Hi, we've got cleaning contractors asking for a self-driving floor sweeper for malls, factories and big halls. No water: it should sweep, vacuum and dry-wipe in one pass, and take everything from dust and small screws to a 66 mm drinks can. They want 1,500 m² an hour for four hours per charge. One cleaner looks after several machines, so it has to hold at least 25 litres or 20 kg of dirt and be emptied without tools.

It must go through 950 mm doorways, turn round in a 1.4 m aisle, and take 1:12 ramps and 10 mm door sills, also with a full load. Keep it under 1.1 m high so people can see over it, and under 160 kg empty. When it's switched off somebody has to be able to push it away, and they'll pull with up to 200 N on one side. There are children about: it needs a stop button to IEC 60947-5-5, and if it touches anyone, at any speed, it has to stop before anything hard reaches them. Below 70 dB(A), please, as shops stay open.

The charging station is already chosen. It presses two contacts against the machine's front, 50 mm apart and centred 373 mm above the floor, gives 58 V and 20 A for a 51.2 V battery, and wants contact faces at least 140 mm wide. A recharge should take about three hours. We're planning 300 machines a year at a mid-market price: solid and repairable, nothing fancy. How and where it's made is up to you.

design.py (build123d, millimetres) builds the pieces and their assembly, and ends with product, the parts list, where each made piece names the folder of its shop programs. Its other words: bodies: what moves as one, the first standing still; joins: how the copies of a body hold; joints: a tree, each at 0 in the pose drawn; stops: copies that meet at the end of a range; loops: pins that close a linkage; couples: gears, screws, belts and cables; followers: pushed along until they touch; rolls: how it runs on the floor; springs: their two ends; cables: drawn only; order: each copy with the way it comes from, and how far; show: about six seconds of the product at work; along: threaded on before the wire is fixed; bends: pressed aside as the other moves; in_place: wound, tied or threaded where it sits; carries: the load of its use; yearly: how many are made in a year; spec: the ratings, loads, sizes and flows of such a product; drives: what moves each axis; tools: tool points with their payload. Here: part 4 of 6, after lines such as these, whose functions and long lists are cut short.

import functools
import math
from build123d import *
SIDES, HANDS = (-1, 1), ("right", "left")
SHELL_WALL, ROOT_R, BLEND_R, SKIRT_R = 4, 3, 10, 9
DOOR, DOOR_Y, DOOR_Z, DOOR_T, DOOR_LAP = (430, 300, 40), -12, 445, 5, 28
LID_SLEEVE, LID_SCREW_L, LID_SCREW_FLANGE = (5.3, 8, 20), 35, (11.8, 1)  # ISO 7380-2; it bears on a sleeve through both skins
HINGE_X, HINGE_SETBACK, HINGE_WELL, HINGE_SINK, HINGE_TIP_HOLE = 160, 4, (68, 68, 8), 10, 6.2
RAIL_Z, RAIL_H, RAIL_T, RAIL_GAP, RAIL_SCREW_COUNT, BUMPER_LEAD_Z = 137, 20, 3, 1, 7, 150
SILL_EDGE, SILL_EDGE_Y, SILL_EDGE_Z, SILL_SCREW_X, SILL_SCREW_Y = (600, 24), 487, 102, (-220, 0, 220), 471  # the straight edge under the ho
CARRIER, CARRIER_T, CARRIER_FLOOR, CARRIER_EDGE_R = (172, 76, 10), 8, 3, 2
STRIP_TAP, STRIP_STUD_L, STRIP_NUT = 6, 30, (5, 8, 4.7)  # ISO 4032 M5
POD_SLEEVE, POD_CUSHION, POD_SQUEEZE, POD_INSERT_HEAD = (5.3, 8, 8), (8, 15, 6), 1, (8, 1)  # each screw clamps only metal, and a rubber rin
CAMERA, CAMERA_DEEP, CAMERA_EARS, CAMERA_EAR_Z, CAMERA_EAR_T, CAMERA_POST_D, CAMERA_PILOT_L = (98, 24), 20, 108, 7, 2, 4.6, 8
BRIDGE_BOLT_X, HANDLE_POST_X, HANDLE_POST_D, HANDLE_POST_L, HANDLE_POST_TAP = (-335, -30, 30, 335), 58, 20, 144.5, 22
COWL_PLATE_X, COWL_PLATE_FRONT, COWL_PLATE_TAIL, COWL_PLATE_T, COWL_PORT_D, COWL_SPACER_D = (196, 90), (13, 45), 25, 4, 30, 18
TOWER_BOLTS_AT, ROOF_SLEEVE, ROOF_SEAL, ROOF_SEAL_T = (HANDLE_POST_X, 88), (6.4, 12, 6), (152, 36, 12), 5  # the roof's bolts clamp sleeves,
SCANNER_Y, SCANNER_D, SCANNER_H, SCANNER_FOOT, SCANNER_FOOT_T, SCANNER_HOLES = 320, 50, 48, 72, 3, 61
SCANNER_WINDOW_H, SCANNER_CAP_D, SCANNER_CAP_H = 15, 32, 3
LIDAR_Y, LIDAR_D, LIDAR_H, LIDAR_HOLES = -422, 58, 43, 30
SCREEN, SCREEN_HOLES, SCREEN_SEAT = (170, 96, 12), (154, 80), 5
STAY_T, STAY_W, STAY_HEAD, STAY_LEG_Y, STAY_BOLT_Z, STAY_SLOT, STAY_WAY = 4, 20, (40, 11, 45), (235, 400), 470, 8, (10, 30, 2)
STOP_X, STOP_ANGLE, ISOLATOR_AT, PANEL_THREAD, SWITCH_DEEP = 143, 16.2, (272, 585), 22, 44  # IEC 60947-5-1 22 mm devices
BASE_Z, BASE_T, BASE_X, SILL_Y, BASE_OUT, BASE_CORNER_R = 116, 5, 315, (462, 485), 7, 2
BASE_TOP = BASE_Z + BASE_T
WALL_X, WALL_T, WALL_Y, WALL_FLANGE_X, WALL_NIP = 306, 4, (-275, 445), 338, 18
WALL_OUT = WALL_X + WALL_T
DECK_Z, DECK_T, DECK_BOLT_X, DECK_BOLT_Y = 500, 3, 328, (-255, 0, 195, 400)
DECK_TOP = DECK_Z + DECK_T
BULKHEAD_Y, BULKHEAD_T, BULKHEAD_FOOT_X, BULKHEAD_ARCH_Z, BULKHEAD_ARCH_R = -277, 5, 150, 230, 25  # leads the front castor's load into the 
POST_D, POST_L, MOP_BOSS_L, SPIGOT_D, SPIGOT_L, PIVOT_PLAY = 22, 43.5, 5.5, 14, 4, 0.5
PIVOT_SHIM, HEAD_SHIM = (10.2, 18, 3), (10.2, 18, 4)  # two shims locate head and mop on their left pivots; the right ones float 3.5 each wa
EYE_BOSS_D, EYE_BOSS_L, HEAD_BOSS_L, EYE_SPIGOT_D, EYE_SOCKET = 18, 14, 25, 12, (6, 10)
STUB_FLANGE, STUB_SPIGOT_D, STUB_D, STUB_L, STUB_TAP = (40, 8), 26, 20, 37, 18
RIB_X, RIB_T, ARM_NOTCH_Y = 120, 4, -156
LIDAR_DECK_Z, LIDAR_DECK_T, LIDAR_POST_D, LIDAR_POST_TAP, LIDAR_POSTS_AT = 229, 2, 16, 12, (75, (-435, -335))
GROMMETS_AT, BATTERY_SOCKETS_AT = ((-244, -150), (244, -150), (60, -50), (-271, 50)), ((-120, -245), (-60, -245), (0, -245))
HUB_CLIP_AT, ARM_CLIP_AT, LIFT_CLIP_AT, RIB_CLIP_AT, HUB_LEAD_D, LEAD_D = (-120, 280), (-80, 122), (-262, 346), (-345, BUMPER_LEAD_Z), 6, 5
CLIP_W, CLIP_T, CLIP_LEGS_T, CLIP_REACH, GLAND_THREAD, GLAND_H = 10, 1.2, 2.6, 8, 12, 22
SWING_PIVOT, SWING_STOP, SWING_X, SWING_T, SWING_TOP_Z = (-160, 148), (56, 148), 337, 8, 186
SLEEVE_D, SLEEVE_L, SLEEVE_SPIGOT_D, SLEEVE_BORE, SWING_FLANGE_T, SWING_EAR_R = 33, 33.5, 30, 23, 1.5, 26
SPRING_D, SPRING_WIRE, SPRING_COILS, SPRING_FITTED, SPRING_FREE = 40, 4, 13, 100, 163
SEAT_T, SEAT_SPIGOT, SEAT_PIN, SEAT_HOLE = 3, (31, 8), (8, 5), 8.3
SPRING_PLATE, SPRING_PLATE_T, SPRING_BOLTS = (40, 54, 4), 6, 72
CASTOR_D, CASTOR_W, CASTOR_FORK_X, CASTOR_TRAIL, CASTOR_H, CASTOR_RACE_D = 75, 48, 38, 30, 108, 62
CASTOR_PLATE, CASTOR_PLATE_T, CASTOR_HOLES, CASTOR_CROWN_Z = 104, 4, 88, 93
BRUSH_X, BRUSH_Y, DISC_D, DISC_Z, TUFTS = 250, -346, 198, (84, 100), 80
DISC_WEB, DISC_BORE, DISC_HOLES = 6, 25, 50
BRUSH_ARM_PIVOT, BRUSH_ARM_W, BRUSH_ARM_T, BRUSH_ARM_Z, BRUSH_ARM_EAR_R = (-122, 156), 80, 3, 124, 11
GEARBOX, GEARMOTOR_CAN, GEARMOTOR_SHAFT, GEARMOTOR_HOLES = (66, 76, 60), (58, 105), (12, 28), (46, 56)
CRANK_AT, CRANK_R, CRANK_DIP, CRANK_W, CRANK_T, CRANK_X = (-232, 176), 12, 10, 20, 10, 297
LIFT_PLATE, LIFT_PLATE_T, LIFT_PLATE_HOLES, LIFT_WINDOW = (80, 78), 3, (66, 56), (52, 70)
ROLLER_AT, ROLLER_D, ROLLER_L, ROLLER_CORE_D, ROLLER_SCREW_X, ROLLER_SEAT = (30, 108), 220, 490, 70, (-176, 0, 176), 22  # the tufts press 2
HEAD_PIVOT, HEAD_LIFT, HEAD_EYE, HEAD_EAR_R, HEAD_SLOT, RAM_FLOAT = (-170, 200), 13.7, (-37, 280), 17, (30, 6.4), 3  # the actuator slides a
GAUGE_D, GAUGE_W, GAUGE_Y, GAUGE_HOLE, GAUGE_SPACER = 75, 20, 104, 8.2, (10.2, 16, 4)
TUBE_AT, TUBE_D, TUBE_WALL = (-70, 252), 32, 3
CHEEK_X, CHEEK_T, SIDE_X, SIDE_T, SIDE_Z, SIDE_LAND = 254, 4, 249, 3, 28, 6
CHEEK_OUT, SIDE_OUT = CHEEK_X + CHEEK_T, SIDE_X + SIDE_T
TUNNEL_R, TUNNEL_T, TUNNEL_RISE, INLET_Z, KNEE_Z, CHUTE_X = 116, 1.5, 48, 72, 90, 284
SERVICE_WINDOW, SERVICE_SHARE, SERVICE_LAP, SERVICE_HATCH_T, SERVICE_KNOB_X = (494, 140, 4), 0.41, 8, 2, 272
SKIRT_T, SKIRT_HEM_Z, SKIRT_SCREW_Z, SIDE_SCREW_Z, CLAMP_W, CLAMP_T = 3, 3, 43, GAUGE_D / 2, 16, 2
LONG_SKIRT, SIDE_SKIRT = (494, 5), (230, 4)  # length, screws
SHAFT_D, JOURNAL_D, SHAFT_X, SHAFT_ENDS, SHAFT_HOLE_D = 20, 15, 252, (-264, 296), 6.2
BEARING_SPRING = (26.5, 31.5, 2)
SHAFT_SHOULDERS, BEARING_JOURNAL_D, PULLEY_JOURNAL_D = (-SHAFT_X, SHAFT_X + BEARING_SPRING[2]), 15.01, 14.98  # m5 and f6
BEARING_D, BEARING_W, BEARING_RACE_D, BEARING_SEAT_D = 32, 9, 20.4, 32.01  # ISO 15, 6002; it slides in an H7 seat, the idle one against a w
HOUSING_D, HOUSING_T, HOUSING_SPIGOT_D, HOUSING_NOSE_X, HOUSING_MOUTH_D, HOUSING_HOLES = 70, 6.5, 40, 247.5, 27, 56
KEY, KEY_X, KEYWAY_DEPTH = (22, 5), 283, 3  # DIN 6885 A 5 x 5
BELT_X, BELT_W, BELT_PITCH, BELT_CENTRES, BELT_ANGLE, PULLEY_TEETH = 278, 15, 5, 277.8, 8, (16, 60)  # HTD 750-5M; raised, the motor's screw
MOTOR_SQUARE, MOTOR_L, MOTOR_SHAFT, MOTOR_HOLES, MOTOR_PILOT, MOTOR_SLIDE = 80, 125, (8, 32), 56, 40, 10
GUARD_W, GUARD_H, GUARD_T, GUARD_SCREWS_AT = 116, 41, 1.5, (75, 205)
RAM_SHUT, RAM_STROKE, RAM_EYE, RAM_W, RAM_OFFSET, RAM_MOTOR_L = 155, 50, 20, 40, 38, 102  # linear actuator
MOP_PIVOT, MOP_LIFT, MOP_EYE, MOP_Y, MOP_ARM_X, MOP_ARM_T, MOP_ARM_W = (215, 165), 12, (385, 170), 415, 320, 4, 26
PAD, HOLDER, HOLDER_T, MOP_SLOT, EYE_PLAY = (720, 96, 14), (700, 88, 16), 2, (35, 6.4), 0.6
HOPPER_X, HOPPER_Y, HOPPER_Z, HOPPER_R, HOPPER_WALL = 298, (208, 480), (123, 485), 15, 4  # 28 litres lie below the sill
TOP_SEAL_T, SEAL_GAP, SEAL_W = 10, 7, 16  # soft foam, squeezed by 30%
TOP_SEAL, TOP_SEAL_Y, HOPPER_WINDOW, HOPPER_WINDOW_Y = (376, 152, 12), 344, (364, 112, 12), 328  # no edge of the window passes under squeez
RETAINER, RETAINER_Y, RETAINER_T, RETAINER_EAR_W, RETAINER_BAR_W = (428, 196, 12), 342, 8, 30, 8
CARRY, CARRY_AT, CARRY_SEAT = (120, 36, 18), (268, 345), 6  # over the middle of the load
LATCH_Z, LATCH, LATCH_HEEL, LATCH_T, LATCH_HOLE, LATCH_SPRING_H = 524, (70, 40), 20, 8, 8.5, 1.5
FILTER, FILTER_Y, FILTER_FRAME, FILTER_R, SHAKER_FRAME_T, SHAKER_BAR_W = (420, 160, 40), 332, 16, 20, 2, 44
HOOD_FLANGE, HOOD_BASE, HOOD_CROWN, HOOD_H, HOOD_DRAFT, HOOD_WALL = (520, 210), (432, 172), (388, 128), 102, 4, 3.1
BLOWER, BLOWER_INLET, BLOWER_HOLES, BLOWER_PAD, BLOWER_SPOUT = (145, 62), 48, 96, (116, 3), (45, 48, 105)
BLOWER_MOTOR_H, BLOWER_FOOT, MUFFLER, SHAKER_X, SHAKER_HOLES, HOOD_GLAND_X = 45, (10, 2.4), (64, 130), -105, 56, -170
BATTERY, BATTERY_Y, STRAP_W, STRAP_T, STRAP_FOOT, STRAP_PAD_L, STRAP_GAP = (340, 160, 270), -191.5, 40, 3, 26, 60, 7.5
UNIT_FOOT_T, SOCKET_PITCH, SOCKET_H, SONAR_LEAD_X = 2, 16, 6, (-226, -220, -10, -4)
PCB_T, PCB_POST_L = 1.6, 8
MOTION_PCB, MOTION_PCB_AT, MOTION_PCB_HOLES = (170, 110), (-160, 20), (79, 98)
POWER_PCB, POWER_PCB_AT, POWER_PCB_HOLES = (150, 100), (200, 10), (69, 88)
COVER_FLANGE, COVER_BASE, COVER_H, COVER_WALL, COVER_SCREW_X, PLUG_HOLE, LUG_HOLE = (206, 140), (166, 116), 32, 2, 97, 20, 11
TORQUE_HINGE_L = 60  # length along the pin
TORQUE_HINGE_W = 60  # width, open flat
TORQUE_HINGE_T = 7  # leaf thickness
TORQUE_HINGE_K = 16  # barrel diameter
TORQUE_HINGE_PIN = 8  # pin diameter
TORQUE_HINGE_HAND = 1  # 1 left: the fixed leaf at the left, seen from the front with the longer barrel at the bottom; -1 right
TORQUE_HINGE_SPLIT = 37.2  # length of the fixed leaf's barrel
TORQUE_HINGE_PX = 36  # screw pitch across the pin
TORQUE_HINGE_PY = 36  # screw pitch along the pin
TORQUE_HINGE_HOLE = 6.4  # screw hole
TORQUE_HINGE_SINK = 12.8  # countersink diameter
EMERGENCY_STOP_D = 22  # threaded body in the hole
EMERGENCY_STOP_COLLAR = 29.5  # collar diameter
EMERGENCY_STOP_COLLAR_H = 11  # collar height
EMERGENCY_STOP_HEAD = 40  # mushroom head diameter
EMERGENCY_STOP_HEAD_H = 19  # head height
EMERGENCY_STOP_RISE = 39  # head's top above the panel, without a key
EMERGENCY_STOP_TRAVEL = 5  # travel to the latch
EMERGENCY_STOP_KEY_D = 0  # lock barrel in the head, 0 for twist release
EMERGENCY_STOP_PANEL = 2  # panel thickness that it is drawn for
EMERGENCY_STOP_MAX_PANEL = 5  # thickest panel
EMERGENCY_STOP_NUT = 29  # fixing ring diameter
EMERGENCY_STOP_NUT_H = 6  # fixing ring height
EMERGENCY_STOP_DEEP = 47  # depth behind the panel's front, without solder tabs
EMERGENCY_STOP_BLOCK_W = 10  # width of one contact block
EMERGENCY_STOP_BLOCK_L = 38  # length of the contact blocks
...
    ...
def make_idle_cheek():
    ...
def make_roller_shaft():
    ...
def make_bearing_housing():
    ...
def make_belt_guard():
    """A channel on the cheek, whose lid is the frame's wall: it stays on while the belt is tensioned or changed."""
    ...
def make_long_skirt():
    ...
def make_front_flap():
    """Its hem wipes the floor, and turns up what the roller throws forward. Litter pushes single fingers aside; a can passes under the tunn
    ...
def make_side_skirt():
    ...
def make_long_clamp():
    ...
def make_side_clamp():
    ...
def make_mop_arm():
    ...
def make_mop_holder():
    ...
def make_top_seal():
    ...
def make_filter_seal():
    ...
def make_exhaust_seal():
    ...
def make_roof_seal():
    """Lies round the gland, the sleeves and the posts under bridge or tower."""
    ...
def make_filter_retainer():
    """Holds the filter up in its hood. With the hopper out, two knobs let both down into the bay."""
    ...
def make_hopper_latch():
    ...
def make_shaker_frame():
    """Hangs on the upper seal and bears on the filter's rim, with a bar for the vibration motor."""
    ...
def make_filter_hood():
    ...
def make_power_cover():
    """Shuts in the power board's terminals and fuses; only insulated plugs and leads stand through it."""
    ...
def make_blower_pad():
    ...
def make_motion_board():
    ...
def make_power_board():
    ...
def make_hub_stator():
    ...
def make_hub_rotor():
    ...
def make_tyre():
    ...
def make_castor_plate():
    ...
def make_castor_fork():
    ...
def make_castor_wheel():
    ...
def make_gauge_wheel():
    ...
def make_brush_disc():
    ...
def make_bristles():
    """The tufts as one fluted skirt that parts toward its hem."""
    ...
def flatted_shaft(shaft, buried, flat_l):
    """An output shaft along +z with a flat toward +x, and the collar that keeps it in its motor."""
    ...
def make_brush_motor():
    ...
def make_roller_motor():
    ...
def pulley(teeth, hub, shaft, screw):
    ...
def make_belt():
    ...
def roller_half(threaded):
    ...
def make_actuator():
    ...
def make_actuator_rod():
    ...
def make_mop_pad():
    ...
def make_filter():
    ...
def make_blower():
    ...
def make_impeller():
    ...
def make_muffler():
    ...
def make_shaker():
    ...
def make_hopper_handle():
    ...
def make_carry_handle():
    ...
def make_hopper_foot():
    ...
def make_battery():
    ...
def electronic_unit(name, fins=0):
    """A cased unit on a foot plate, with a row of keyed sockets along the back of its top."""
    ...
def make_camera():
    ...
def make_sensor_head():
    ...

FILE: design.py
def make_lidar():
    with BuildPart() as lidar:
        rod(LIDAR_D, 0, LIDAR_H - 15)
        rod(LIDAR_D - 8, 0, LIDAR_H)
        fillet(rims(lidar, LIDAR_H), 4)
        bore(3, 0, 8, corners(LIDAR_HOLES, LIDAR_HOLES))
    return lidar.part


def make_scanner():
    shoulder = SCANNER_H - SCANNER_CAP_H
    with BuildPart() as scanner:
        rod(SCANNER_FOOT, 0, SCANNER_FOOT_T)
        rod(SCANNER_D, 0, shoulder - SCANNER_WINDOW_H)
        with Locations((0, 0, shoulder - SCANNER_WINDOW_H)):
            Cone(SCANNER_D / 2 - 2, SCANNER_D / 2 - 3, SCANNER_WINDOW_H, align=STANDING)
        fillet(rims(scanner, shoulder), 4)
        rod(SCANNER_CAP_D, shoulder, SCANNER_H)
        fillet(rims(scanner, SCANNER_H), 2)
        bore(CLEAR[3], 0, SCANNER_FOOT_T, circle_of(SCANNER_HOLES))
    return scanner.part


def make_touchscreen():
    width, height, depth = SCREEN
    with BuildPart() as screen:
        pad((width, height, 8), 0, depth)
        chamfer(screen.edges().group_by(Axis.Z)[-1], 1.5)
        pocket((width - 34, height - 16, 2), depth - 0.5, depth)
        bore(CLEAR[5], 0, depth, corners(*SCREEN_HOLES))
        bore(10.5, SCREEN_SEAT, depth, corners(*SCREEN_HOLES))
    return screen.part


def make_isolator_knob():
    with BuildPart() as knob:
        rod(48, 0, 8)
        pad((12, 46, 4), 0, 26)
        rod(PANEL_THREAD, -16, 0)
    return knob.part


def make_isolator_switch():
    """The contact block, which screws onto the knob's stem."""
    with BuildPart() as block:
        rod(29, 0, 14)
        pad((50, 30, 3), 14, SWITCH_DEEP)
        bore(PANEL_THREAD, 0, 14)
    return block.part


def make_reset_button():
    with BuildPart() as button:
        rod(EMERGENCY_STOP_COLLAR, 0, 9)
        rod(PANEL_THREAD, -16, 11)  # the cap is drawn as one with its collar
        fillet(rims(button, 11), 1)
    return button.part


def make_reset_contacts():
    with BuildPart() as block:
        rod(29, 0, 14)
        pad((20, 30, 2), 14, SWITCH_DEEP)
        bore(PANEL_THREAD, 0, 14)
    return block.part


def make_sounder():
    with BuildPart() as sounder:
        rod(EMERGENCY_STOP_COLLAR, 0, 12)
        fillet(rims(sounder, 12), 3)
        bore(2, 11, 12, circle_of(10, 6))
        rod(PANEL_THREAD, -16, 0)
        rod(PANEL_THREAD - 3, -SWITCH_DEEP, 0)
    return sounder.part


def make_key():
    with BuildPart() as key:
        with BuildSketch():
            SlotOverall(*KEY)
        extrude(amount=KEY[1])
    return key.part


def torque_hinge_helper(side, low, high):
    """A leaf whose barrel reaches from low to high along the pin."""
    inner = TORQUE_HINGE_K / 2 + 0.3
    with BuildPart() as leaf:
        with Locations((side * (TORQUE_HINGE_W / 2 + inner) / 2, 0, TORQUE_HINGE_T / 2)):
            Box(TORQUE_HINGE_W / 2 - inner, TORQUE_HINGE_L, TORQUE_HINGE_T)
        fillet(leaf.edges().filter_by(Axis.Z).sort_by(lambda e: side * e.center().X)[-2:], 3)
        chamfer(leaf.faces().sort_by(Axis.Z)[-1].edges().sort_by(lambda e: side * e.center().X)[1:], 0.6)
        with Locations((side * (inner + 0.1) / 2, (low + high) / 2, TORQUE_HINGE_T / 2)):
            Box(inner + 0.1, high - low, TORQUE_HINGE_T)
        with Locations(Location((0, (low + high) / 2, TORQUE_HINGE_K / 2), (90, 0, 0))):
            Cylinder(TORQUE_HINGE_K / 2, high - low)
            Cylinder(TORQUE_HINGE_PIN / 2 + 0.02, high - low, mode=Mode.SUBTRACT)
        with Locations((side * TORQUE_HINGE_PX / 2, -TORQUE_HINGE_PY / 2, TORQUE_HINGE_T), (side * TORQUE_HINGE_PX / 2, TORQUE_HINGE_PY / 2, TORQUE_HINGE_T)):
            CounterSinkHole(TORQUE_HINGE_HOLE / 2, TORQUE_HINGE_SINK / 2, counter_sink_angle=90)
    return leaf.part


def make_torque_hinge_fixed_leaf():
    return torque_hinge_helper(-TORQUE_HINGE_HAND, -TORQUE_HINGE_L / 2, TORQUE_HINGE_SPLIT - TORQUE_HINGE_L / 2)


def make_torque_hinge_moving_leaf():
    return torque_hinge_helper(TORQUE_HINGE_HAND, TORQUE_HINGE_SPLIT - TORQUE_HINGE_L / 2 + 0.2, TORQUE_HINGE_L / 2)


def right_hinge_leaf(fixed):
    end, gap = TORQUE_HINGE_L / 2, TORQUE_HINGE_SPLIT - TORQUE_HINGE_L / 2
    return torque_hinge_helper(1, -end, gap) if fixed else torque_hinge_helper(-1, gap + END_PLAY, end)


def make_torque_hinge_pin():
    with BuildPart() as pin:
        with Locations(Location((0, 0, TORQUE_HINGE_K / 2), (90, 0, 0))):
            Cylinder(TORQUE_HINGE_PIN / 2, TORQUE_HINGE_L - 1)  # held in the fixed leaf; the moving one rubs on it
    return pin.part


def make_emergency_stop_body():
    with BuildPart() as body:
        Cylinder(EMERGENCY_STOP_COLLAR / 2, EMERGENCY_STOP_COLLAR_H, align=(Align.CENTER, Align.CENTER, Align.MIN))
        fillet(body.edges().group_by(Axis.Z)[-1], 1.2)
        Cylinder(EMERGENCY_STOP_D / 2, EMERGENCY_STOP_MAX_PANEL + EMERGENCY_STOP_NUT_H + 2, rotation=(180, 0, 0), align=(Align.CENTER, Align.CENTER, Align.MIN))
        with Locations((0, 0, EMERGENCY_STOP_COLLAR_H)):
            Cylinder(0.41 * EMERGENCY_STOP_D + 0.15, 2 * EMERGENCY_STOP_TRAVEL + 2, mode=Mode.SUBTRACT)  # the head's stem slides here
    return body.part

def make_emergency_stop_head():
    with BuildPart() as head:
        with Locations((0, 0, EMERGENCY_STOP_RISE - EMERGENCY_STOP_HEAD_H / 2)):
            Cylinder(EMERGENCY_STOP_HEAD / 2, EMERGENCY_STOP_HEAD_H)
        fillet(head.edges().group_by(Axis.Z)[-1], 0.5 * EMERGENCY_STOP_HEAD_H)
        fillet(head.edges().group_by(Axis.Z)[0], 1.5)
        with Locations((0, 0, EMERGENCY_STOP_COLLAR_H - 0.8)):
            Cylinder(0.41 * EMERGENCY_STOP_D, EMERGENCY_STOP_RISE - EMERGENCY_STOP_COLLAR_H - 2, align=(Align.CENTER, Align.CENTER, Align.MIN))
        if EMERGENCY_STOP_KEY_D:
            with Locations((0, 0, EMERGENCY_STOP_RISE - 1)):
                Cylinder(EMERGENCY_STOP_KEY_D / 2, 5, align=(Align.CENTER, Align.CENTER, Align.MIN))
            with Locations((0, 0, EMERGENCY_STOP_RISE + 4)):
                Box(2, 0.55 * EMERGENCY_STOP_KEY_D, 6, mode=Mode.SUBTRACT)  # keyway
        else:
            with BuildSketch(Plane.XY.offset(EMERGENCY_STOP_RISE)):  # arrows that show the way to turn
                for a in (0, 120, 240):
                    SlotArc(CenterArc((0, 0), 0.19 * EMERGENCY_STOP_HEAD, a, 60), 0.035 * EMERGENCY_STOP_HEAD)
                    with Locations(Location((0.19 * EMERGENCY_STOP_HEAD * math.cos(math.radians(a)), 0.19 * EMERGENCY_STOP_HEAD * math.sin(math.radians(a)), 0), (0, 0, a + 30))):
                        RegularPolygon(0.07 * EMERGENCY_STOP_HEAD, 3)
            extrude(amount=-0.7, mode=Mode.SUBTRACT)
    return head.part


def make_emergency_stop_nut():
    with BuildPart() as nut:
        with Locations((0, 0, -EMERGENCY_STOP_PANEL - EMERGENCY_STOP_NUT_H / 2)):
            Cylinder(EMERGENCY_STOP_NUT / 2, EMERGENCY_STOP_NUT_H)
            with PolarLocations(EMERGENCY_STOP_NUT / 2, 12):
                Cylinder(0.05 * EMERGENCY_STOP_NUT, EMERGENCY_STOP_NUT_H, mode=Mode.SUBTRACT)
            Cylinder(EMERGENCY_STOP_D / 2, EMERGENCY_STOP_NUT_H, mode=Mode.SUBTRACT)
    return nut.part


def make_emergency_stop_contacts():
    top = -EMERGENCY_STOP_MAX_PANEL - EMERGENCY_STOP_NUT_H - 2
    with BuildPart() as contacts:
        with Locations((0, 0, top - 3)):
            Box(EMERGENCY_STOP_COLLAR, EMERGENCY_STOP_COLLAR, 6)  # coupling on the body's end
        fillet(contacts.edges().filter_by(Axis.Z), 2)
        with Locations((0, 0, (top - 6 - EMERGENCY_STOP_DEEP) / 2)):
            with GridLocations(EMERGENCY_STOP_BLOCK_W, 0, EMERGENCY_STOP_BLOCKS, 1):
                Box(EMERGENCY_STOP_BLOCK_W - 0.3, EMERGENCY_STOP_BLOCK_L, EMERGENCY_STOP_DEEP + top - 6)
        if EMERGENCY_STOP_SCREW:
            with GridLocations(EMERGENCY_STOP_BLOCK_W, EMERGENCY_STOP_BLOCK_L, EMERGENCY_STOP_BLOCKS, 2):
                with Locations((0, 0, 8 - EMERGENCY_STOP_DEEP)):
                    Box(4.5, 12, 4.5, mode=Mode.SUBTRACT)  # the wire goes in at the block's end
            with GridLocations(EMERGENCY_STOP_BLOCK_W, EMERGENCY_STOP_BLOCK_L - 10, EMERGENCY_STOP_BLOCKS, 2):
                with Locations((0, 0, -EMERGENCY_STOP_DEEP)):
                    Cylinder(EMERGENCY_STOP_SCREW / 2 + 0.5, 6, mode=Mode.SUBTRACT)
                with Locations((0, 0, 2.2 - EMERGENCY_STOP_DEEP)):
                    Cylinder(EMERGENCY_STOP_SCREW / 2, 2.4)  # terminal screw, sunk
                with Locations((0, 0, 1 - EMERGENCY_STOP_DEEP)):
                    Box(EMERGENCY_STOP_SCREW, 1, 1.6, mode=Mode.SUBTRACT)
        else:
            with Locations((0, 0, -EMERGENCY_STOP_DEEP - EMERGENCY_STOP_TERM_L / 2)):
                with GridLocations(EMERGENCY_STOP_BLOCK_W, EMERGENCY_STOP_BLOCK_L - 1.6 * EMERGENCY_STOP_TERM_W, EMERGENCY_STOP_BLOCKS, 2):
                    Box(EMERGENCY_STOP_TERM_W, EMERGENCY_STOP_TERM_T, EMERGENCY_STOP_TERM_L)
    return contacts.part


def make_rubber_grommet_grommet():
    with BuildPart() as grommet:
        with Locations((0, 0, RUBBER_GROMMET_F / 2), (0, 0, -RUBBER_GROMMET_T - RUBBER_GROMMET_F / 2)):
            Cylinder(RUBBER_GROMMET_OD / 2, RUBBER_GROMMET_F)
        fillet(grommet.edges(), 0.4 * RUBBER_GROMMET_F)
        with Locations((0, 0, -RUBBER_GROMMET_T / 2)):
            Cylinder(RUBBER_GROMMET_HOLE / 2, RUBBER_GROMMET_T)  # the groove that the panel sits in
        with Locations((0, 0, RUBBER_GROMMET_F - RUBBER_GROMMET_SKIN)):
            Cylinder(RUBBER_GROMMET_BORE / 2, RUBBER_GROMMET_H - RUBBER_GROMMET_SKIN, align=(Align.CENTER, Align.CENTER, Align.MAX), mode=Mode.SUBTRACT)
        rims = grommet.edges().filter_by(GeomType.CIRCLE).filter_by(lambda e: abs(e.radius - RUBBER_GROMMET_BORE / 2) < 0.01).sort_by(Axis.Z)
        fillet(rims[:1] if RUBBER_GROMMET_SKIN else rims, 0.2 * RUBBER_GROMMET_F)
    return grommet.part


def make_worm_gear_motor_gearbox():
    mid = WORM_GEAR_MOTOR_END - WORM_GEAR_MOTOR_BOX_L / 2
    with BuildPart() as gearbox:
        with Locations((mid, 0, -WORM_GEAR_MOTOR_BOX_H / 2)):
            Box(WORM_GEAR_MOTOR_BOX_L, WORM_GEAR_MOTOR_BOX_W, WORM_GEAR_MOTOR_BOX_H)
        fillet(gearbox.edges().filter_by(Axis.Z), 3)
        with BuildSketch(Plane.XY.offset(-2)):
            with Locations((mid, 0)):
                RectangleRounded(WORM_GEAR_MOTOR_BOX_L, WORM_GEAR_MOTOR_BOX_W, 3)
                RectangleRounded(WORM_GEAR_MOTOR_BOX_L - 0.8, WORM_GEAR_MOTOR_BOX_W - 0.8, 2.6, mode=Mode.SUBTRACT)
        extrude(amount=-0.4, mode=Mode.SUBTRACT)  # the joint under the cover plate
        with Locations((0, 0, WORM_GEAR_MOTOR_BOSS_H / 2)):
            Cylinder(WORM_GEAR_MOTOR_BOSS / 2, WORM_GEAR_MOTOR_BOSS_H)
        with Locations((0, 0, -WORM_GEAR_MOTOR_BOX_H / 2)):
            Cylinder(WORM_GEAR_MOTOR_SHAFT / 2 + 0.05, 2 * WORM_GEAR_MOTOR_BOX_H, mode=Mode.SUBTRACT)
        with Locations(*[(mid + x * WORM_GEAR_MOTOR_HX / 2, y * WORM_GEAR_MOTOR_HY / 2, -WORM_GEAR_MOTOR_DEEP / 2) for x in (-1, 1) for y in (-1, 1)]):
            Cylinder(WORM_GEAR_MOTOR_SCREW / 2, WORM_GEAR_MOTOR_DEEP, mode=Mode.SUBTRACT)
    return gearbox.part


def make_worm_gear_motor_motor():
    back = WORM_GEAR_MOTOR_END - WORM_GEAR_MOTOR_BOX_L - WORM_GEAR_MOTOR_MOTOR_L
    with BuildPart() as motor:
        with Locations(Location((back + WORM_GEAR_MOTOR_MOTOR_L / 2, 0, -WORM_GEAR_MOTOR_BOX_H / 2), (0, 90, 0))):
            Cylinder(WORM_GEAR_MOTOR_MOTOR / 2, WORM_GEAR_MOTOR_MOTOR_L)
        fillet(motor.faces().sort_by(Axis.X)[0].edges(), 1.5)
        with Locations(Location((back - 1.2, 0, -WORM_GEAR_MOTOR_BOX_H / 2), (0, 90, 0))):
            Cylinder(WORM_GEAR_MOTOR_MOTOR * 0.2, 2.4)  # the rear bearing
    return motor.part


def make_worm_gear_motor_tags():
    back = WORM_GEAR_MOTOR_END - WORM_GEAR_MOTOR_BOX_L - WORM_GEAR_MOTOR_MOTOR_L
    with BuildPart() as tags:
        with Locations((back - 4, WORM_GEAR_MOTOR_MOTOR * 0.33, -WORM_GEAR_MOTOR_BOX_H / 2), (back - 4, -WORM_GEAR_MOTOR_MOTOR * 0.33, -WORM_GEAR_MOTOR_BOX_H / 2)):
            Box(8, 0.5, 2.8)
            Cylinder(0.6, 3, rotation=(90, 0, 0), mode=Mode.SUBTRACT)
    return tags.part


def make_worm_gear_motor_shaft():
    with BuildPart() as shaft:
        with Locations((0, 0, (WORM_GEAR_MOTOR_OUT - WORM_GEAR_MOTOR_BOX_H - WORM_GEAR_MOTOR_BACK) / 2)):
            Cylinder(WORM_GEAR_MOTOR_SHAFT / 2, WORM_GEAR_MOTOR_OUT + WORM_GEAR_MOTOR_BOX_H + WORM_GEAR_MOTOR_BACK)
        chamfer(shaft.edges().filter_by(GeomType.CIRCLE), 0.4)
        with Locations((WORM_GEAR_MOTOR_FLAT, 0, WORM_GEAR_MOTOR_OUT - WORM_GEAR_MOTOR_FLAT_L / 2)):
            Box(WORM_GEAR_MOTOR_SHAFT, WORM_GEAR_MOTOR_SHAFT, WORM_GEAR_MOTOR_FLAT_L, mode=Mode.SUBTRACT)
        if WORM_GEAR_MOTOR_BACK:
            with Locations((WORM_GEAR_MOTOR_FLAT, 0, WORM_GEAR_MOTOR_FLAT_L / 2 - WORM_GEAR_MOTOR_BOX_H - WORM_GEAR_MOTOR_BACK)):
                Box(WORM_GEAR_MOTOR_SHAFT, WORM_GEAR_MOTOR_SHAFT, WORM_GEAR_MOTOR_FLAT_L, mode=Mode.SUBTRACT)
    return shaft.part


# Standard parts

@functools.cache
def ring(inside, outside, height):
    with BuildPart() as part:
        rod(outside, 0, height)
        if inside:
            Hole(inside / 2)
    return part.part


@functools.cache
def cap_screw(thread, length):
    head, height, key = CAP_HEAD[thread]
    with BuildPart() as screw:
        rod(thread, -length, 0)
        rod(head, 0, height)
        chamfer(rims(screw, -length, height), thread / 10)
        hexagon(key, 0.45 * height, height, Mode.SUBTRACT)
    return screw.part


@functools.cache
def hex_screw(thread, length):
    flats, height = HEX_HEAD[thread]
    with BuildPart() as screw:
        rod(thread, -length, 0)
        chamfer(rims(screw, -length), thread / 10)
        hexagon(flats, 0, height)
    return screw.part


@functools.cache
def button_screw(thread, length):
    head, height, key = BUTTON_HEAD[thread]
    with BuildPart() as screw:
        rod(thread, -length, 0)
        rod(head, 0, height)
        fillet(rims(screw, height), 0.85 * height)
        chamfer(rims(screw, -length), thread / 10)
        hexagon(key, 0.4 * height, height, Mode.SUBTRACT)
    return screw.part


def make_lid_screw():
    """A pin in its socket keeps ordinary keys out."""
    with BuildPart() as screw:
        add(button_screw(5, LID_SCREW_L))
        rod(LID_SCREW_FLANGE[0], 0, LID_SCREW_FLANGE[1])
        rod(1.2, 0, BUTTON_HEAD[5][1])
    return screw.part


@functools.cache
def sunk_screw(thread, length):
    with BuildPart() as screw:
        rod(thread, -length, 0)
        Cone(thread / 2, SUNK_HEAD * thread / 2, (SUNK_HEAD - 1) * thread / 2, align=(Align.CENTER, Align.CENTER, Align.MAX))
        hexagon(BUTTON_HEAD[thread][2], -0.44 * thread, 0, Mode.SUBTRACT)
    return screw.part


@functools.cache
def set_screw(thread, length):
    with BuildPart() as screw:
        rod(thread, -length, 0)
        chamfer(rims(screw, -length), 0.12 * thread)
        hexagon(thread / 2, -0.4 * length, 0, Mode.SUBTRACT)
    return screw.part


@functools.cache
def tapping_screw(thread, length):
    head, height, _ = PAN_HEAD[thread]
    with BuildPart() as screw:
        rod(thread, 0.8 * thread - length, 0)
        with Locations((0, 0, -length)):
            Cone(0.1 * thread, thread / 2, 0.8 * thread, align=STANDING)
        rod(head, 0, height)
        fillet(rims(screw, height), height / 2)
        for turn in (0, 90):
            pocket((head / 2, head / 8, 0), height / 2, height, [Rot(0, 0, turn)])
    return screw.part


@functools.cache
def shoulder_screw(diameter, length):
    head, height, key, thread, thread_l = SHOULDER[diameter]
    top = length + END_PLAY + height
    with BuildPart() as screw:
        rod(thread, -thread_l, 0)
        rod(diameter - RUNNING_PLAY, 0, top)
        rod(head, top - height, top)
        chamfer(rims(screw, -thread_l, top), 0.5)
        hexagon(key, top - 0.6 * height, top, Mode.SUBTRACT)
    return screw.part


@functools.cache
def nut(thread, flats, height):
    with BuildPart() as part:
        hexagon(flats, 0, height)
        Hole(thread / 2)
    return part.part


@functools.cache
def rivet_nut(thread, longer=0):
    head, height, hole, length, thread_l = RIVET_NUT[thread]
    length += longer  # drawn as sold; once set, its neck is a collar behind the wall
    with BuildPart() as part:
        rod(head, 0, height)
        rod(hole - 0.1, -length, 0)
        Hole(thread / 2)
        bore(thread + 0.6, thread_l - length, height)
    return part.part


def heat_insert(thread, length, head=None):
    with BuildPart() as insert:
        rod(thread + 1, -length, 0)
        if head:
            rod(head[0], 0, head[1])
        Hole(thread / 2)
    return insert.part


@functools.cache
def standoff(thread, length):
    with BuildPart() as post:
        hexagon({3: 5.5, 4: 7}[thread], 0, length)
        rod(thread, -STUD_L, 0)
        bore(thread, length - 2 * thread, length)
    return post.part


@functools.cache
def flanged_bush(diameter, length, wall, flange):
    lead_in = 0.8 * wall
    with BuildPart() as bush:
        rod(diameter + 2 * wall, wall - length, wall)  # as pressed into an H7 bore
        chamfer(rims(bush, wall - length), lead_in, lead_in * tan(30), reference=bush.faces().filter_by(GeomType.CYLINDER)[0])
        rod(flange, 0, wall)
        Hole(diameter / 2)
        chamfer(min(rims(bush, wall), key=lambda rim: rim.radius), 0.3 * wall)
        fillet(max(rims(bush, wall), key=lambda rim: rim.radius), 0.2 * wall)
    return bush.part


@functools.cache
def clinch_nut(thread):
    body, height, shank = CLINCH_NUT[thread]
    with BuildPart() as part:
        rod(body, 0, height)
        rod(shank, -CLINCH_SHANK, 0)
        Hole(thread / 2)
    return part.part


@functools.cache
def lock_nut(thread):
    flats, height, overall = LOCK_NUT[thread]
    with BuildPart() as part:
        hexagon(flats, 0, height)
        rod(0.94 * flats, 0, overall)  # nylon ring
        Hole(thread / 2)
    return part.part


def make_cable_gland():
    with BuildPart() as gland:
        rod(GLAND_THREAD, -8, GLAND_H)
        hexagon(15, 0, 3.5)
        rod(16.5, 5.5, GLAND_H)
        fillet(rims(gland, GLAND_H), 3)
        Hole(LEAD_D / 2)
    return gland.part


def p_clip(diameter):
    axis, end = facing((0, 0, diameter / 2 + CLIP_T), AFT), diameter / 2 + CLIP_REACH + CLIP_W / 2
    with BuildPart() as clip:
        pad((end, CLIP_W, 0), 0, CLIP_LEGS_T, [Pos(end / 2, 0)])
        fillet(clip.edges().filter_by(Axis.Z).group_by(Axis.X)[-1], 4)
        rod(diameter + 2 * CLIP_T, -CLIP_W / 2, CLIP_W / 2, [axis])
        bore(diameter, -CLIP_W, CLIP_W, [axis])
        bore(4.4, 0, CLIP_LEGS_T, [Pos(diameter / 2 + CLIP_REACH, 0)])
    return clip.part


@functools.cache
def star_knob(stud):
    with BuildPart() as knob:
        rod(25, 8, 16)
        bore(7, 8, 16, circle_of(28, 7))
        rod(12, 0, 8)
        rod(6, -stud, 0)
    return knob.part


@functools.cache
def make_ring_lug():
    with BuildPart() as lug:
        add(ring(*WASHER[5]))
        pad((5, 12, 0), 0, WASHER[5][2], [Pos(0, 9)])
        rod(5, 9, 17, [facing((0, 0, 2.9), AFT)])
    return lug.part


# Seats of motors and fasteners
BRUSH_MOTORS = behind(BRUSHES, -BRUSH_ARM_Z - BRUSH_ARM_T)
BRUSH_HUBS = above(BRUSHES, DISC_Z[1])
HANGERS = above(HEAD_POSTS, POST_L) + above(MOP_BOSSES, MOP_BOSS_L)
HEAD_WASHER = HEAD_RAM_PIN * Pos(0, 0, CHEEK_T + RAM_EYE + EYE_PLAY)
STAY_WASHERS = [across(side * (WALL_X - STAY_T), (y, STAY_BOLT_Z), -side) for side in SIDES for y in STAY_LEG_Y]
SWING_BUSHES = within(above(SWING_PIVOTS, SWING_FLANGE_T), [*behind([Pos()], 0), Pos(0, 0, SLEEVE_L)])
END_WASHERS = above(SWING_PIVOTS, STUB_L) + above(HANDLE_POSTS, HANDLE_POST_L)
MOP_WASHER = MOP_RAM_PIN * Pos(0, 0, RAM_EYE + EYE_PLAY)
HOOD_WASHERS, PULL_WASHERS = behind(within([HOOD * FAN_TURN], circle_of(BLOWER_HOLES)), -HOOD_H), behind(HOPPER_HOLES[0][1], HOPPER_WALL)
FLANGE_WASHERS = above(FLANGE_SCREWS, DECK_TOP + HOOD_WALL + 2 * BEDDING)  # the formed sheet is thickest at the flange
BEARINGS = [at * Pos(0, 0, abs(shoulder) - CHEEK_OUT) for at, shoulder in zip(HOUSINGS, SHAFT_SHOULDERS)]
BATTERY_PLACE = Pos(0, BATTERY_Y, BASE_TOP)
STRIP_NUTS = behind(STRIP_STUDS, SHELL_WALL + LARGE_WASHER[5][2])
STRIP_LUGS = above(STRIP_NUTS, STRIP_NUT[2])  # the first nut takes up the wall, however thick; the second locks the lug on it, metal to metal
POD_WALLS = behind(NOSE_SCREWS + SIDE_POD_SCREWS, BEDDING)
POD_WASHERS = above(POD_WALLS, POD_INSERT_HEAD[1] + POD_SLEEVE[2])
HEAD_BUSHES = [across(side * CHEEK_OUT, HEAD_PIVOT, side) for side in SIDES]
SHELL_SENSOR_NUTS = behind(SONARS + CLIFF_SENSORS + [LID_SENSOR], SHELL_WALL) + behind(REAR_SONARS[1:3], SHELL_WALL + BEDDING) + behind(REAR_SONARS[::3], SHELL_WALL + 1.1)
ROOF_WASHERS, COWL_WASHERS = behind(STAY_SEATS, STAY_T), above(COWL_SPACERS, HINGE_SINK + COWL_PLATE_T)
LATCH_SEAT = LATCH_PLACE * Pos(0, 0, BEDDING)
SWITCH_BLOCKS = behind(PANEL_SWITCHES, SHELL_WALL + BEDDING)
HINGE_SEATS = [at * Pos(0, 0, RIVET_NUT[6][1]) * Rot(0, 0, -90 * side) for at, side in zip(HINGES, SIDES)]
LIFT_MOTORS = within(behind(LIFTS, -LIFT_PLATE_T), [Pos(0, LIFT_OFFSET) * Rot(0, 0, 90)])
SEATS = {
    "Castor bolt": behind(CASTOR_BOLTS, CASTOR_PLATE_T - CASTOR_H),
    "End washer": END_WASHERS,
    "Swing screw": above(END_WASHERS[:2], LARGE_WASHER[8][2]),
    "Swing bush": SWING_BUSHES,
    "Axle nut": behind(WHEELS, SWING_T),
    "Spring bolt": above(within(SPRING_BRIDGES, SPRING_BOLT_HOLES), SPRING_PLATE_T),
    "Pivot screw": BRUSH_PIVOTS,
    "Head pivot screw": HANGERS[:2],
    "Long pivot screw": HANGERS[2:],
    "Pivot shim": HANGERS[1::2] + above(HANGERS[3:], PIVOT_SHIM[2] + PIVOT_BUSH[1] + 2 * PIVOT_PLAY),
    "Head shim": above(HANGERS[1:2], PIVOT_SHIM[2] + HEAD_BUSH[1] + 2 * PIVOT_PLAY),
    "Tunnel shim": behind(HEAD_BUSHES, CHEEK_T),
    "Head bush": HEAD_BUSHES,
    "Pivot bush": behind(BRUSH_PIVOTS + above(HANGERS[2:], PIVOT_SHIM[2]), -PIVOT_PLAY - PIVOT_BUSH[2]),
    "Gearmotor screw": above(within(BRUSH_MOTORS, corners(*GEARMOTOR_HOLES)), BRUSH_ARM_T),
    "Hub set screw": above(within(BRUSH_HUBS, [HUB_SCREW]), GEARMOTOR_SHAFT[0] / 2 - 1 + 8),
    "Brush screw": behind(within(BRUSH_HUBS, circle_of(DISC_HOLES)), DISC_WEB),
    "Lift motor screw": behind(within(LIFTS, corners(*LIFT_HOLES)), 0),
    "Lift plate screw": above(within(LIFTS, corners(*LIFT_PLATE_HOLES)), LIFT_PLATE_T),
    "Crank pin": behind(within(CRANKS, [Pos(CRANK_R, 0)]), 1 - CRANK_T),
    "Small set screw": above(within(CRANKS, [CRANK_SCREW]) + [PULLEYS[0] * PULLEY_SCREW], WORM_GEAR_MOTOR_SHAFT / 2 - 1 + 5),
    "Pulley set screw": above([PULLEYS[1] * PULLEY_SCREW], JOURNAL_D / 2 - KEYWAY_DEPTH + KEY[1] + 12),
    "Housing screw": above(within(HOUSINGS, circle_of(HOUSING_HOLES)), HOUSING_T),
    "Motor screw": above(within([ROLLER_MOTOR], corners(MOTOR_HOLES, MOTOR_HOLES)), CHEEK_T),
    "Guard screw": above(within([GUARD], GUARD_HOLES), GUARD_T),
    "Roller screw": above(within(ROLLER_HALVES[1:], ROLLER_SCREWS), ROLLER_SEAT),
    "Front flap": LONG_SKIRTS[:1],
    "Long skirt": LONG_SKIRTS[1:],
    "Side skirt": SIDE_SKIRTS,
    "Long clamp": LONG_CLAMPS,
    "Side clamp": above(SIDE_SKIRTS, SKIRT_T),
    "Skirt screw": above(within(LONG_CLAMPS, skirt_holes(LONG_SKIRT)) + within(above(SIDE_SKIRTS, SKIRT_T), skirt_holes(SIDE_SKIRT)), CLAMP_T),
    "Skirt nut": behind(within(LONG_SKIRTS, skirt_holes(LONG_SKIRT)), TUNNEL_T),
    "Hatch nut": behind(within([HEAD], SERVICE_KNOBS), 0),
    "Roller hatch": [HEAD * SERVICE * Pos(0, 0, TUNNEL_T)],
    "Hatch knob": above(within([HEAD], SERVICE_KNOBS), TUNNEL_T + SERVICE_HATCH_T),
    "Gauge spacer": above(GAUGES, SKIRT_T + CLAMP_T),
    "Gauge wheel": above(GAUGES, SKIRT_T + CLAMP_T + GAUGE_SPACER[2] + PIVOT_PLAY),
    "Gauge axle": GAUGES,
    "Gauge nut": behind(GAUGES, SIDE_T),
    "Long actuator pin": above(RAM_BOSSES[:1], HEAD_BOSS_L - EYE_SOCKET[1]),
    "Actuator pin": above(RAM_BOSSES[1:], EYE_BOSS_L - EYE_SOCKET[1]),
    "Head pin": behind([HEAD_WASHER], 0),
    "Head washer": [HEAD_WASHER],
    "Head nut": above([HEAD_WASHER], WASHER[5][2]),
    "Mop pin": behind([MOP_WASHER], 0),
    "Mop washer": [MOP_WASHER],
    "Mop nut": above([MOP_WASHER], WASHER[5][2]),
    "Hub lead clip": HUB_CLIPS + ARM_CLIPS,
    "Lead clip": LIFT_CLIPS + RIB_CLIPS,
    "Clip screw": above(WALL_CLIP_SCREWS + RIB_CLIP_SCREWS + ARM_CLIP_SCREWS, CLIP_LEGS_T),
    "Strap screw": above(within([BATTERY_PLACE], STRAP_HOLES), STRAP_T),
    "Deck screw": above(DECK_BOLTS, DECK_TOP),
    "Deck nut": behind(TRAY_SCREWS + FLANGE_SCREWS, -DECK_Z) + above(FILTER_KNOBS, DECK_TOP) + [LATCH_NUT],
    "Cover screw": above(COVER_SCREWS, DECK_TOP + COVER_WALL + BEDDING),

    "Wall nut": behind(STAY_WASHERS, STAY_T + WALL_T),
    "Stay washer": STAY_WASHERS,
    "Stay screw": above(STAY_WASHERS, WASHER[6][2]),
    "Tray screw": above(TRAY_SCREWS, DECK_TOP + DECK_T),
    "Unit screw": above(DECK_FEET + above(TRAY_FEET, DECK_T), DECK_TOP + UNIT_FOOT_T),
    "Board post": above(PCB_POSTS, DECK_TOP),
    "Board screw": above(PCB_POSTS, DECK_TOP + PCB_POST_L + PCB_T),
    "Shaker screw": behind(within([SHAKER], pair(SHAKER_HOLES)), SHAKER_FRAME_T),
    "Large washer": HOOD_WASHERS + PULL_WASHERS,
    "Hood screw": above(HOOD_WASHERS, LARGE_WASHER[5][2]),
    "Cable gland": [GLAND] + ROOF_PORTS,
    "Gland nut": behind([GLAND], HOOD_WALL + BEDDING) + behind(ROOF_PORTS, SHELL_WALL + BEDDING),
    "Flange washer": FLANGE_WASHERS,
    "Flange screw": above(FLANGE_WASHERS, WASHER[6][2]),
    "Star knob": behind(FILTER_KNOBS, RETAINER_T - DECK_Z),
    "Hopper rivet nut": CARRY_NUTS + HOPPER_FEET,
    "Hopper foot": above(HOPPER_FEET, RIVET_NUT[6][1]),
    "Carry handle": above(CARRY_SEATS, RIVET_NUT[6][1]),
    "Carry screw": above(CARRY_NUTS, RIVET_NUT[6][1] + CARRY_SEAT),
    "Handle screw": above(PULL_WASHERS, LARGE_WASHER[5][2]),
    "Post screw": behind(LIDAR_POSTS, -BASE_Z) + above(LIDAR_POSTS, LIDAR_DECK_Z + LIDAR_DECK_T),
    "Lidar screw": behind(LIDAR_SCREWS, -LIDAR_DECK_Z),
    "Shell rivet nut": SHELL_HOLES[0][1],
    "Fascia rivet nut": FASCIA_HOLES[0][1],
    "Cowl rivet nut": COWL_NUTS,
    "Lid rivet nut": LID_NUTS,
    "Roof rivet nut": BRIDGE_NUTS + TOWER_NUTS,
    "Body screw": above(FASCIA_NUTS + SHELL_NUTS, RIVET_NUT[5][1] + BASE_T),
    "Side door": above(DOORS, RIVET_NUT[5][1]),
    "Door screw": above(DOOR_NUTS, RIVET_NUT[5][1] + DOOR_T),
    "Hinge screw": above(COWL_NUTS + LID_NUTS, RIVET_NUT[6][1] + TORQUE_HINGE_T + (SUNK_HEAD * 6 - TORQUE_HINGE_SINK) / 2),
    "Lid sleeve": above(DIMPLES, -LID_SLEEVE[2]),
    "Lid screw": DIMPLES,
    "Cowl spacer": COWL_SPACERS,
    "Roof sleeve": above(TOWER_BOLTS, -TOWER_SEAT) + above(BRIDGE_BOLTS, -BRIDGE_SEAT),
    "Roof seal": [at * Pos(0, 0, (gap - ROOF_SEAL_T) / 2) for at, gap in zip(ROOF_PORTS, (TOWER_GAP, BRIDGE_GAP))],
    "Roof washer": ROOF_WASHERS + COWL_WASHERS,
    "Roof bolt": above(ROOF_WASHERS, WASHER[6][2]),
    "Cowl bolt": above(COWL_WASHERS, WASHER[6][2]),
    "Bridge screw": behind(HANDLE_POSTS, COWL_PLATE_T) + above(END_WASHERS[2:], LARGE_WASHER[8][2]),
    "Rail screw": above(RAIL_SCREWS, RAIL_T),
    "Tail screw": above(TAIL_SCREWS, RAIL_T),
    "Sill screw": behind(SILL_SCREWS, RAIL_T - BASE_Z),
    "Depth camera": CAMERAS,
    "Camera screw": above(camera_posts(CAMERAS), CAMERA_EAR_T),
    "Pod sleeve": above(POD_WASHERS, -POD_SLEEVE[2]),
    "Pod cushion": above(POD_WASHERS, POD_SQUEEZE / 2 - POD_CUSHION[2]),
    "Pod washer": POD_WASHERS,
    "Pod screw": above(POD_WASHERS, LARGE_WASHER[5][2]),
    "Pod insert": POD_WALLS,
    "Scanner insert": SCANNER_SCREWS,
    "Scanner screw": above(SCANNER_SCREWS, SCANNER_FOOT_T),
    "Screen rivet nut": SCREEN_NUTS,
    "Screen screw": above(SCREEN_NUTS, RIVET_NUT[5][1] + SCREEN_SEAT),
    "Ultrasonic head": SONARS + REAR_SONARS,
    "Cliff sensor": CLIFF_SENSORS,
    "Sounder": [SOUNDER],
    "Sounder nut": behind([SOUNDER], SHELL_WALL + BEDDING),
    "Interlock sensor": [LID_SENSOR],
    "Hopper switch": [HOPPER_SWITCH],
    "Hopper tag": [HOPPER_TAG],
    "Sensor nut": behind([HOPPER_SWITCH], DECK_T) + behind([HOPPER_TAG], HOPPER_WALL) + SHELL_SENSOR_NUTS,
    "Strip stud": behind(STRIP_STUDS, -CARRIER_FLOOR - STRIP_TAP),
    "Brass washer": behind(STRIP_STUDS, SHELL_WALL),
    "Strip nut": STRIP_NUTS + above(STRIP_LUGS, WASHER[5][2] + SPRING_WASHER[2]),
    "Ring lug": STRIP_LUGS[::2],
    "Strip washer": STRIP_LUGS[1::2],
    "Spring washer": above(STRIP_LUGS, WASHER[5][2]),
    "Hopper latch": [LATCH_SEAT],
    "Wave washer": above([LATCH_SEAT], LATCH_T),
    "Latch screw": behind([LATCH_NUT], CLINCH_SHANK)}


def each(places, piece):
    return [at * piece for at in places]


def handed(places, thickness):
    """A flat piece's places on the right and the left: on the right it is turned over."""
    return [places[0] * Pos(0, 0, thickness) * Rot(0, 180, 0), places[1]]


if __name__ == "__main__":
    assembly = Compound(children=[
        Pos(0, 0, BASE_Z) * make_base_plate(),  # Base plate-1
        Pos() * make_left_wall(),  # Left wall-1
        Pos() * make_right_wall(),  # Right wall-1
        front_plane(BULKHEAD_Y + BULKHEAD_T).location * make_bulkhead(),  # Bulkhead-1
        *each(pair(2 * RIB_X), make_nose_rib()),  # Nose rib
        *each(above(CASTORS, CASTOR_H), make_castor_pad()),  # Castor pad
        *each(SPRING_TABS + BATTERY_TABS + HOPPER_TABS, make_tab()),  # Tab
        *each(HEAD_POSTS + SWING_STOPS, make_pivot_post()),  # Pivot post
        *each(MOP_BOSSES, make_mop_boss()),  # Mop boss
        *each(behind(SWING_PIVOTS, WALL_T), make_swing_boss()),  # Swing boss
        RAM_BOSSES[0] * make_head_boss(),  # Head boss-1
        RAM_BOSSES[1] * make_actuator_boss(),  # Actuator boss-1
        *each(above(BLOCKS, BASE_Z), make_pivot_block()),  # Pivot block
        *each(RUNNERS, make_hopper_runner()),  # Hopper runner
        Pos(0, 0, DECK_Z) * make_upper_deck(),  # Upper deck-1
        Pos(0, 0, DECK_TOP) * make_control_tray(),  # Control tray-1
        Pos(0, 0, LIDAR_DECK_Z) * make_lidar_deck(),  # Lidar deck-1
        *each(above(LIDAR_POSTS, BASE_TOP), make_lidar_post()),  # Lidar post
        *each(CASTORS, make_castor_plate()),  # Castor plate
        *each(CASTORS, make_castor_fork()),  # Castor fork
        *each(CASTOR_AXLES, make_castor_wheel()),  # Castor wheel
        *each(pair(2 * SWING_X + SWING_T), make_swing_arm()),  # Swing arm
        *each(above(SWING_PIVOTS, SWING_FLANGE_T), make_swing_sleeve()),  # Swing sleeve
        *each(SPRINGS + behind(SPRINGS, -SPRING_FITTED), make_spring_seat()),  # Spring seat
        *each(SPRINGS, make_wheel_spring()),  # Wheel spring
        *each(above(SPRINGS, -SEAT_T - SPRING_PLATE_T), make_spring_plate()),  # Spring plate
        *each(SPRING_BRIDGES, make_spring_bridge()),  # Spring bridge
        *each(WHEELS, make_hub_stator()),  # Hub stator
        *each(WHEELS, make_hub_rotor()),  # Hub rotor
        *each(WHEELS, make_tyre()),  # Tyre
        BRUSH_ARMS[0] * make_right_brush_arm(),  # Right brush arm-1
        BRUSH_ARMS[1] * make_left_brush_arm(),  # Left brush arm-1
        *each(BRUSH_MOTORS, make_brush_motor()),  # Brush motor
        *each(within(BRUSH_MOTORS, [Rot(0, 0, 90)]), flatted_shaft(GEARMOTOR_SHAFT, 30, 20)),  # Brush motor shaft
        *each(BRUSH_HUBS, make_brush_hub()),  # Brush hub
        *each(BRUSHES, make_brush_disc()),  # Brush disc
        *each(BRUSHES, make_bristles()),  # Bristles
        *each(LIFTS, make_lift_plate()),  # Lift plate
        *each(LIFT_MOTORS, make_worm_gear_motor_gearbox()),  # Lift gearbox
        *each(LIFT_MOTORS, make_worm_gear_motor_motor()),  # Lift motor
        *each(LIFT_MOTORS, make_worm_gear_motor_tags()),  # Lift motor tags
        *each(within(above(CRANKS, WALL_OUT + LIFT_PLATE_T - CRANK_X), [Rot(0, 180, 0)]), make_worm_gear_motor_shaft()),  # Lift motor shaft
        *each(CRANKS, make_lift_crank()),  # Lift crank
        HEAD * make_tunnel(),  # Tunnel-1
        HEAD * make_chute(),  # Chute-1
        *each([HEAD * Pos(x, 0) for x in (-SIDE_OUT, SIDE_X)], make_tunnel_side()),  # Tunnel side
        *each(SEATS["Roller hatch"], make_roller_hatch()),  # Roller hatch
        HEAD * across(0, TUBE_AT, 1) * make_torsion_tube(),  # Torsion tube-1
        HEAD * Pos(CHEEK_X, 0) * make_drive_cheek(),  # Drive cheek-1
        HEAD * Pos(-CHEEK_OUT, 0) * make_idle_cheek(),  # Idle cheek-1
        SHAFT * make_roller_shaft(),  # Roller shaft-1
        SHAFT * SHAFT_KEYWAY * make_key(),  # Key-1
        *each(HOUSINGS, make_bearing_housing()),  # Bearing housing
        *each(BEARINGS, ring(JOURNAL_D, BEARING_RACE_D, BEARING_W)),  # Bearing inner ring
        *each(BEARINGS, ring(BEARING_RACE_D + 0.6, BEARING_D, BEARING_W)),  # Bearing outer ring
        BEARINGS[0] * Pos(0, 0, BEARING_W) * ring(*BEARING_SPRING),  # Bearing spring-1
        ROLLER_HALVES[0] * roller_half(True),  # Tapped roller half-1
        ROLLER_HALVES[1] * roller_half(False),  # Plain roller half-1
        ROLLER_MOTOR * make_roller_motor(),  # Roller motor-1
        ROLLER_MOTOR * flatted_shaft(MOTOR_SHAFT, 80, 26),  # Roller motor shaft-1
        PULLEYS[0] * pulley(PULLEY_TEETH[0], 17, MOTOR_SHAFT[0], 4),  # Motor pulley-1
        PULLEYS[1] * pulley(PULLEY_TEETH[1], 50, JOURNAL_D, 6),  # Roller pulley-1
        HEAD * BELT_LINE * Pos(0, 0, BELT_X) * make_belt(),  # Belt-1
        GUARD * make_belt_guard(),  # Belt guard-1
        *each(SEATS["Long skirt"], make_long_skirt()),  # Long skirt
        *each(SEATS["Front flap"], make_front_flap()),  # Front flap
        *each(handed(SEATS["Side skirt"], SKIRT_T), make_side_skirt()),  # Side skirt
        *each(SEATS["Gauge wheel"], make_gauge_wheel()),  # Gauge wheel
        *each(SEATS["Long clamp"], make_long_clamp()),  # Long clamp
        *each(handed(SEATS["Side clamp"], CLAMP_T), make_side_clamp()),  # Side clamp
        *each(RAMS, make_actuator()),  # Actuator
        *each(RAMS, make_actuator_rod()),  # Actuator rod
        *each(within([MOP], pair(2 * MOP_ARM_X + MOP_ARM_T)), make_mop_arm()),  # Mop arm
        MOP * Pos(0, MOP_Y, PAD[2]) * make_mop_holder(),  # Mop holder-1
        MOP * Pos(0, MOP_Y) * make_mop_pad(),  # Mop pad-1
        Pos() * make_hopper(),  # Hopper-1
        HOPPER_GRIP * make_hopper_handle(),  # Hopper handle-1
        *each(SEATS["Carry handle"], make_carry_handle()),  # Carry handle
        *each(SEATS["Hopper foot"], make_hopper_foot()),  # Hopper foot
        MOUTH * make_mouth_seal(),  # Mouth seal-1
        Pos(0, FILTER_Y, DECK_Z - RETAINER_T) * make_filter_retainer(),  # Filter retainer-1
        Pos(0, TOP_SEAL_Y, DECK_Z - RETAINER_T - TOP_SEAL_T) * make_top_seal(),  # Top seal-1
        *each(SEATS["Hopper latch"], make_hopper_latch()),  # Hopper latch
        *each(within([HOOD], [Pos(0, 0, -DECK_T), Pos(0, 0, HOOD_LEDGE - TOP_SEAL_T)]), make_filter_seal()),  # Filter seal
        HOOD * Pos(0, 0, SEAL_GAP - DECK_T) * make_filter(),  # Filter-1
        HOOD * Pos(0, 0, SEAL_GAP - DECK_T + FILTER[2]) * make_shaker_frame(),  # Shaker frame-1
        HOOD * make_filter_hood(),  # Filter hood-1
        FAN * Pos(0, 0, -BLOWER_FOOT[1]) * make_blower_pad(),  # Blower pad-1
        FAN * make_blower(),  # Blower-1
        FAN * make_impeller(),  # Impeller-1
        MUFFLER_PLACE * make_muffler(),  # Muffler-1
        EXHAUST * make_exhaust_seal(),  # Exhaust seal-1
        SHAKER * make_shaker(),  # Shaker-1
        BATTERY_PLACE * make_battery(),  # Battery-1
        BATTERY_PLACE * make_battery_strap(),  # Battery strap-1
        *each(above(within([BATTERY_PLACE], pair(BATTERY[0] - STRAP_PAD_L - 20)), BATTERY[2]), make_strap_pad()),  # Strap pad
        ON_DECK["Computer"] * electronic_unit("Computer", 23),  # Computer-1
        ON_DECK["Wheel drive"] * electronic_unit("Wheel drive", 17),  # Wheel drive-1
        ON_DECK["Converter"] * electronic_unit("Converter", 18),  # Converter-1
        ON_DECK["Contactor"] * electronic_unit("Contactor"),  # Contactor-1
        ON_DECK["Second contactor"] * electronic_unit("Second contactor"),  # Second contactor-1
        ON_DECK["Logic converter"] * electronic_unit("Logic converter", 8),  # Logic converter-1
        ON_DECK["Safety relay"] * electronic_unit("Safety relay"),  # Safety relay-1
        Pos(*MOTION_PCB_AT, DECK_TOP + PCB_POST_L) * make_motion_board(),  # Motion board-1
        Pos(*POWER_PCB_AT, DECK_TOP + PCB_POST_L) * make_power_board(),  # Power board-1
        Pos(*POWER_PCB_AT, DECK_TOP) * make_power_cover(),  # Power cover-1
        *each([Pos(*spot, DECK_TOP) for spot in GROMMETS_AT], make_rubber_grommet_grommet()),  # Grommet
        Pos() * make_main_shell(),  # Main shell-1
        Pos() * make_lid(),  # Lid-1
        Pos() * make_lid_seal(),  # Lid seal-1
        Pos() * make_fascia(),  # Fascia-1
        Pos() * make_bumper_rail(),  # Bumper rail-1
        Pos() * make_bumper(),  # Bumper-1
        *each(HAUNCHES, make_tail_rail()),  # Tail rail
        *each(HAUNCHES, make_tail_edge()),  # Tail edge
        Pos() * make_sill_rail(),  # Sill rail-1
        Pos(0, SILL_EDGE_Y, SILL_EDGE_Z) * make_sill_edge(),  # Sill edge-1
        *each(SEATS["Roof seal"], make_roof_seal()),  # Roof seal
        Pos() * make_handle_bridge(),  # Handle bridge-1
        COWL * make_cowl_plate(),  # Cowl plate-1
        *each(HANDLE_POSTS, make_handle_post()),  # Handle post
        Pos() * make_right_stay(),  # Right stay-1
        Pos() * make_left_stay(),  # Left stay-1
        Pos() * make_tower(),  # Tower-1

        Pos() * make_nose_pod(),  # Nose pod-1
        *each(SIDE_PODS, make_side_pod()),  # Side pod
        *each(SEATS["Side door"], make_side_door()),  # Side door
        PANEL * make_contact_carrier(),  # Contact carrier-1
        *each(above(within([PANEL], STRIP_SEATS), CARRIER_FLOOR), make_charging_strip()),  # Charging strip
        *each(SEATS["Depth camera"], make_camera()),  # Depth camera
        *each(SEATS["Ultrasonic head"], make_sensor_head()),  # Ultrasonic head
        *each(SEATS["Cliff sensor"], make_sensor_head()),  # Cliff sensor
        *each(SEATS["Sounder"], make_sounder()),  # Sounder
        *each(SEATS["Sounder nut"], nut(PANEL_THREAD, 27, 6)),  # Sounder nut
        *each(SEATS["Interlock sensor"], make_sensor_head()),  # Interlock sensor
        *each(SEATS["Hopper switch"], make_sensor_head()),  # Hopper switch
        *each(SEATS["Hopper tag"], make_sensor_head()),  # Hopper tag
        Pos(0, LIDAR_Y, LIDAR_DECK_Z + LIDAR_DECK_T) * make_lidar(),  # Lidar-1
        SCANNER * make_scanner(),  # Scanner-1
        SCREEN_PLACE * Pos(0, 0, RIVET_NUT[5][1]) * make_touchscreen(),  # Touchscreen-1
        PANEL_SWITCHES[0] * make_emergency_stop_body(),  # Stop collar-1
        PANEL_SWITCHES[0] * make_emergency_stop_head(),  # Stop button-1
        PANEL_SWITCHES[0] * Pos(0, 0, EMERGENCY_STOP_PANEL - SHELL_WALL - BEDDING) * make_emergency_stop_nut(),  # Stop nut-1
        PANEL_SWITCHES[0] * make_emergency_stop_contacts(),  # Stop contacts-1
        PANEL_SWITCHES[1] * make_isolator_knob(),  # Isolator knob-1
        SWITCH_BLOCKS[1] * make_isolator_switch(),  # Isolator switch-1
        PANEL_SWITCHES[2] * make_reset_button(),  # Reset button-1
        SWITCH_BLOCKS[2] * make_reset_contacts(),  # Reset contacts-1
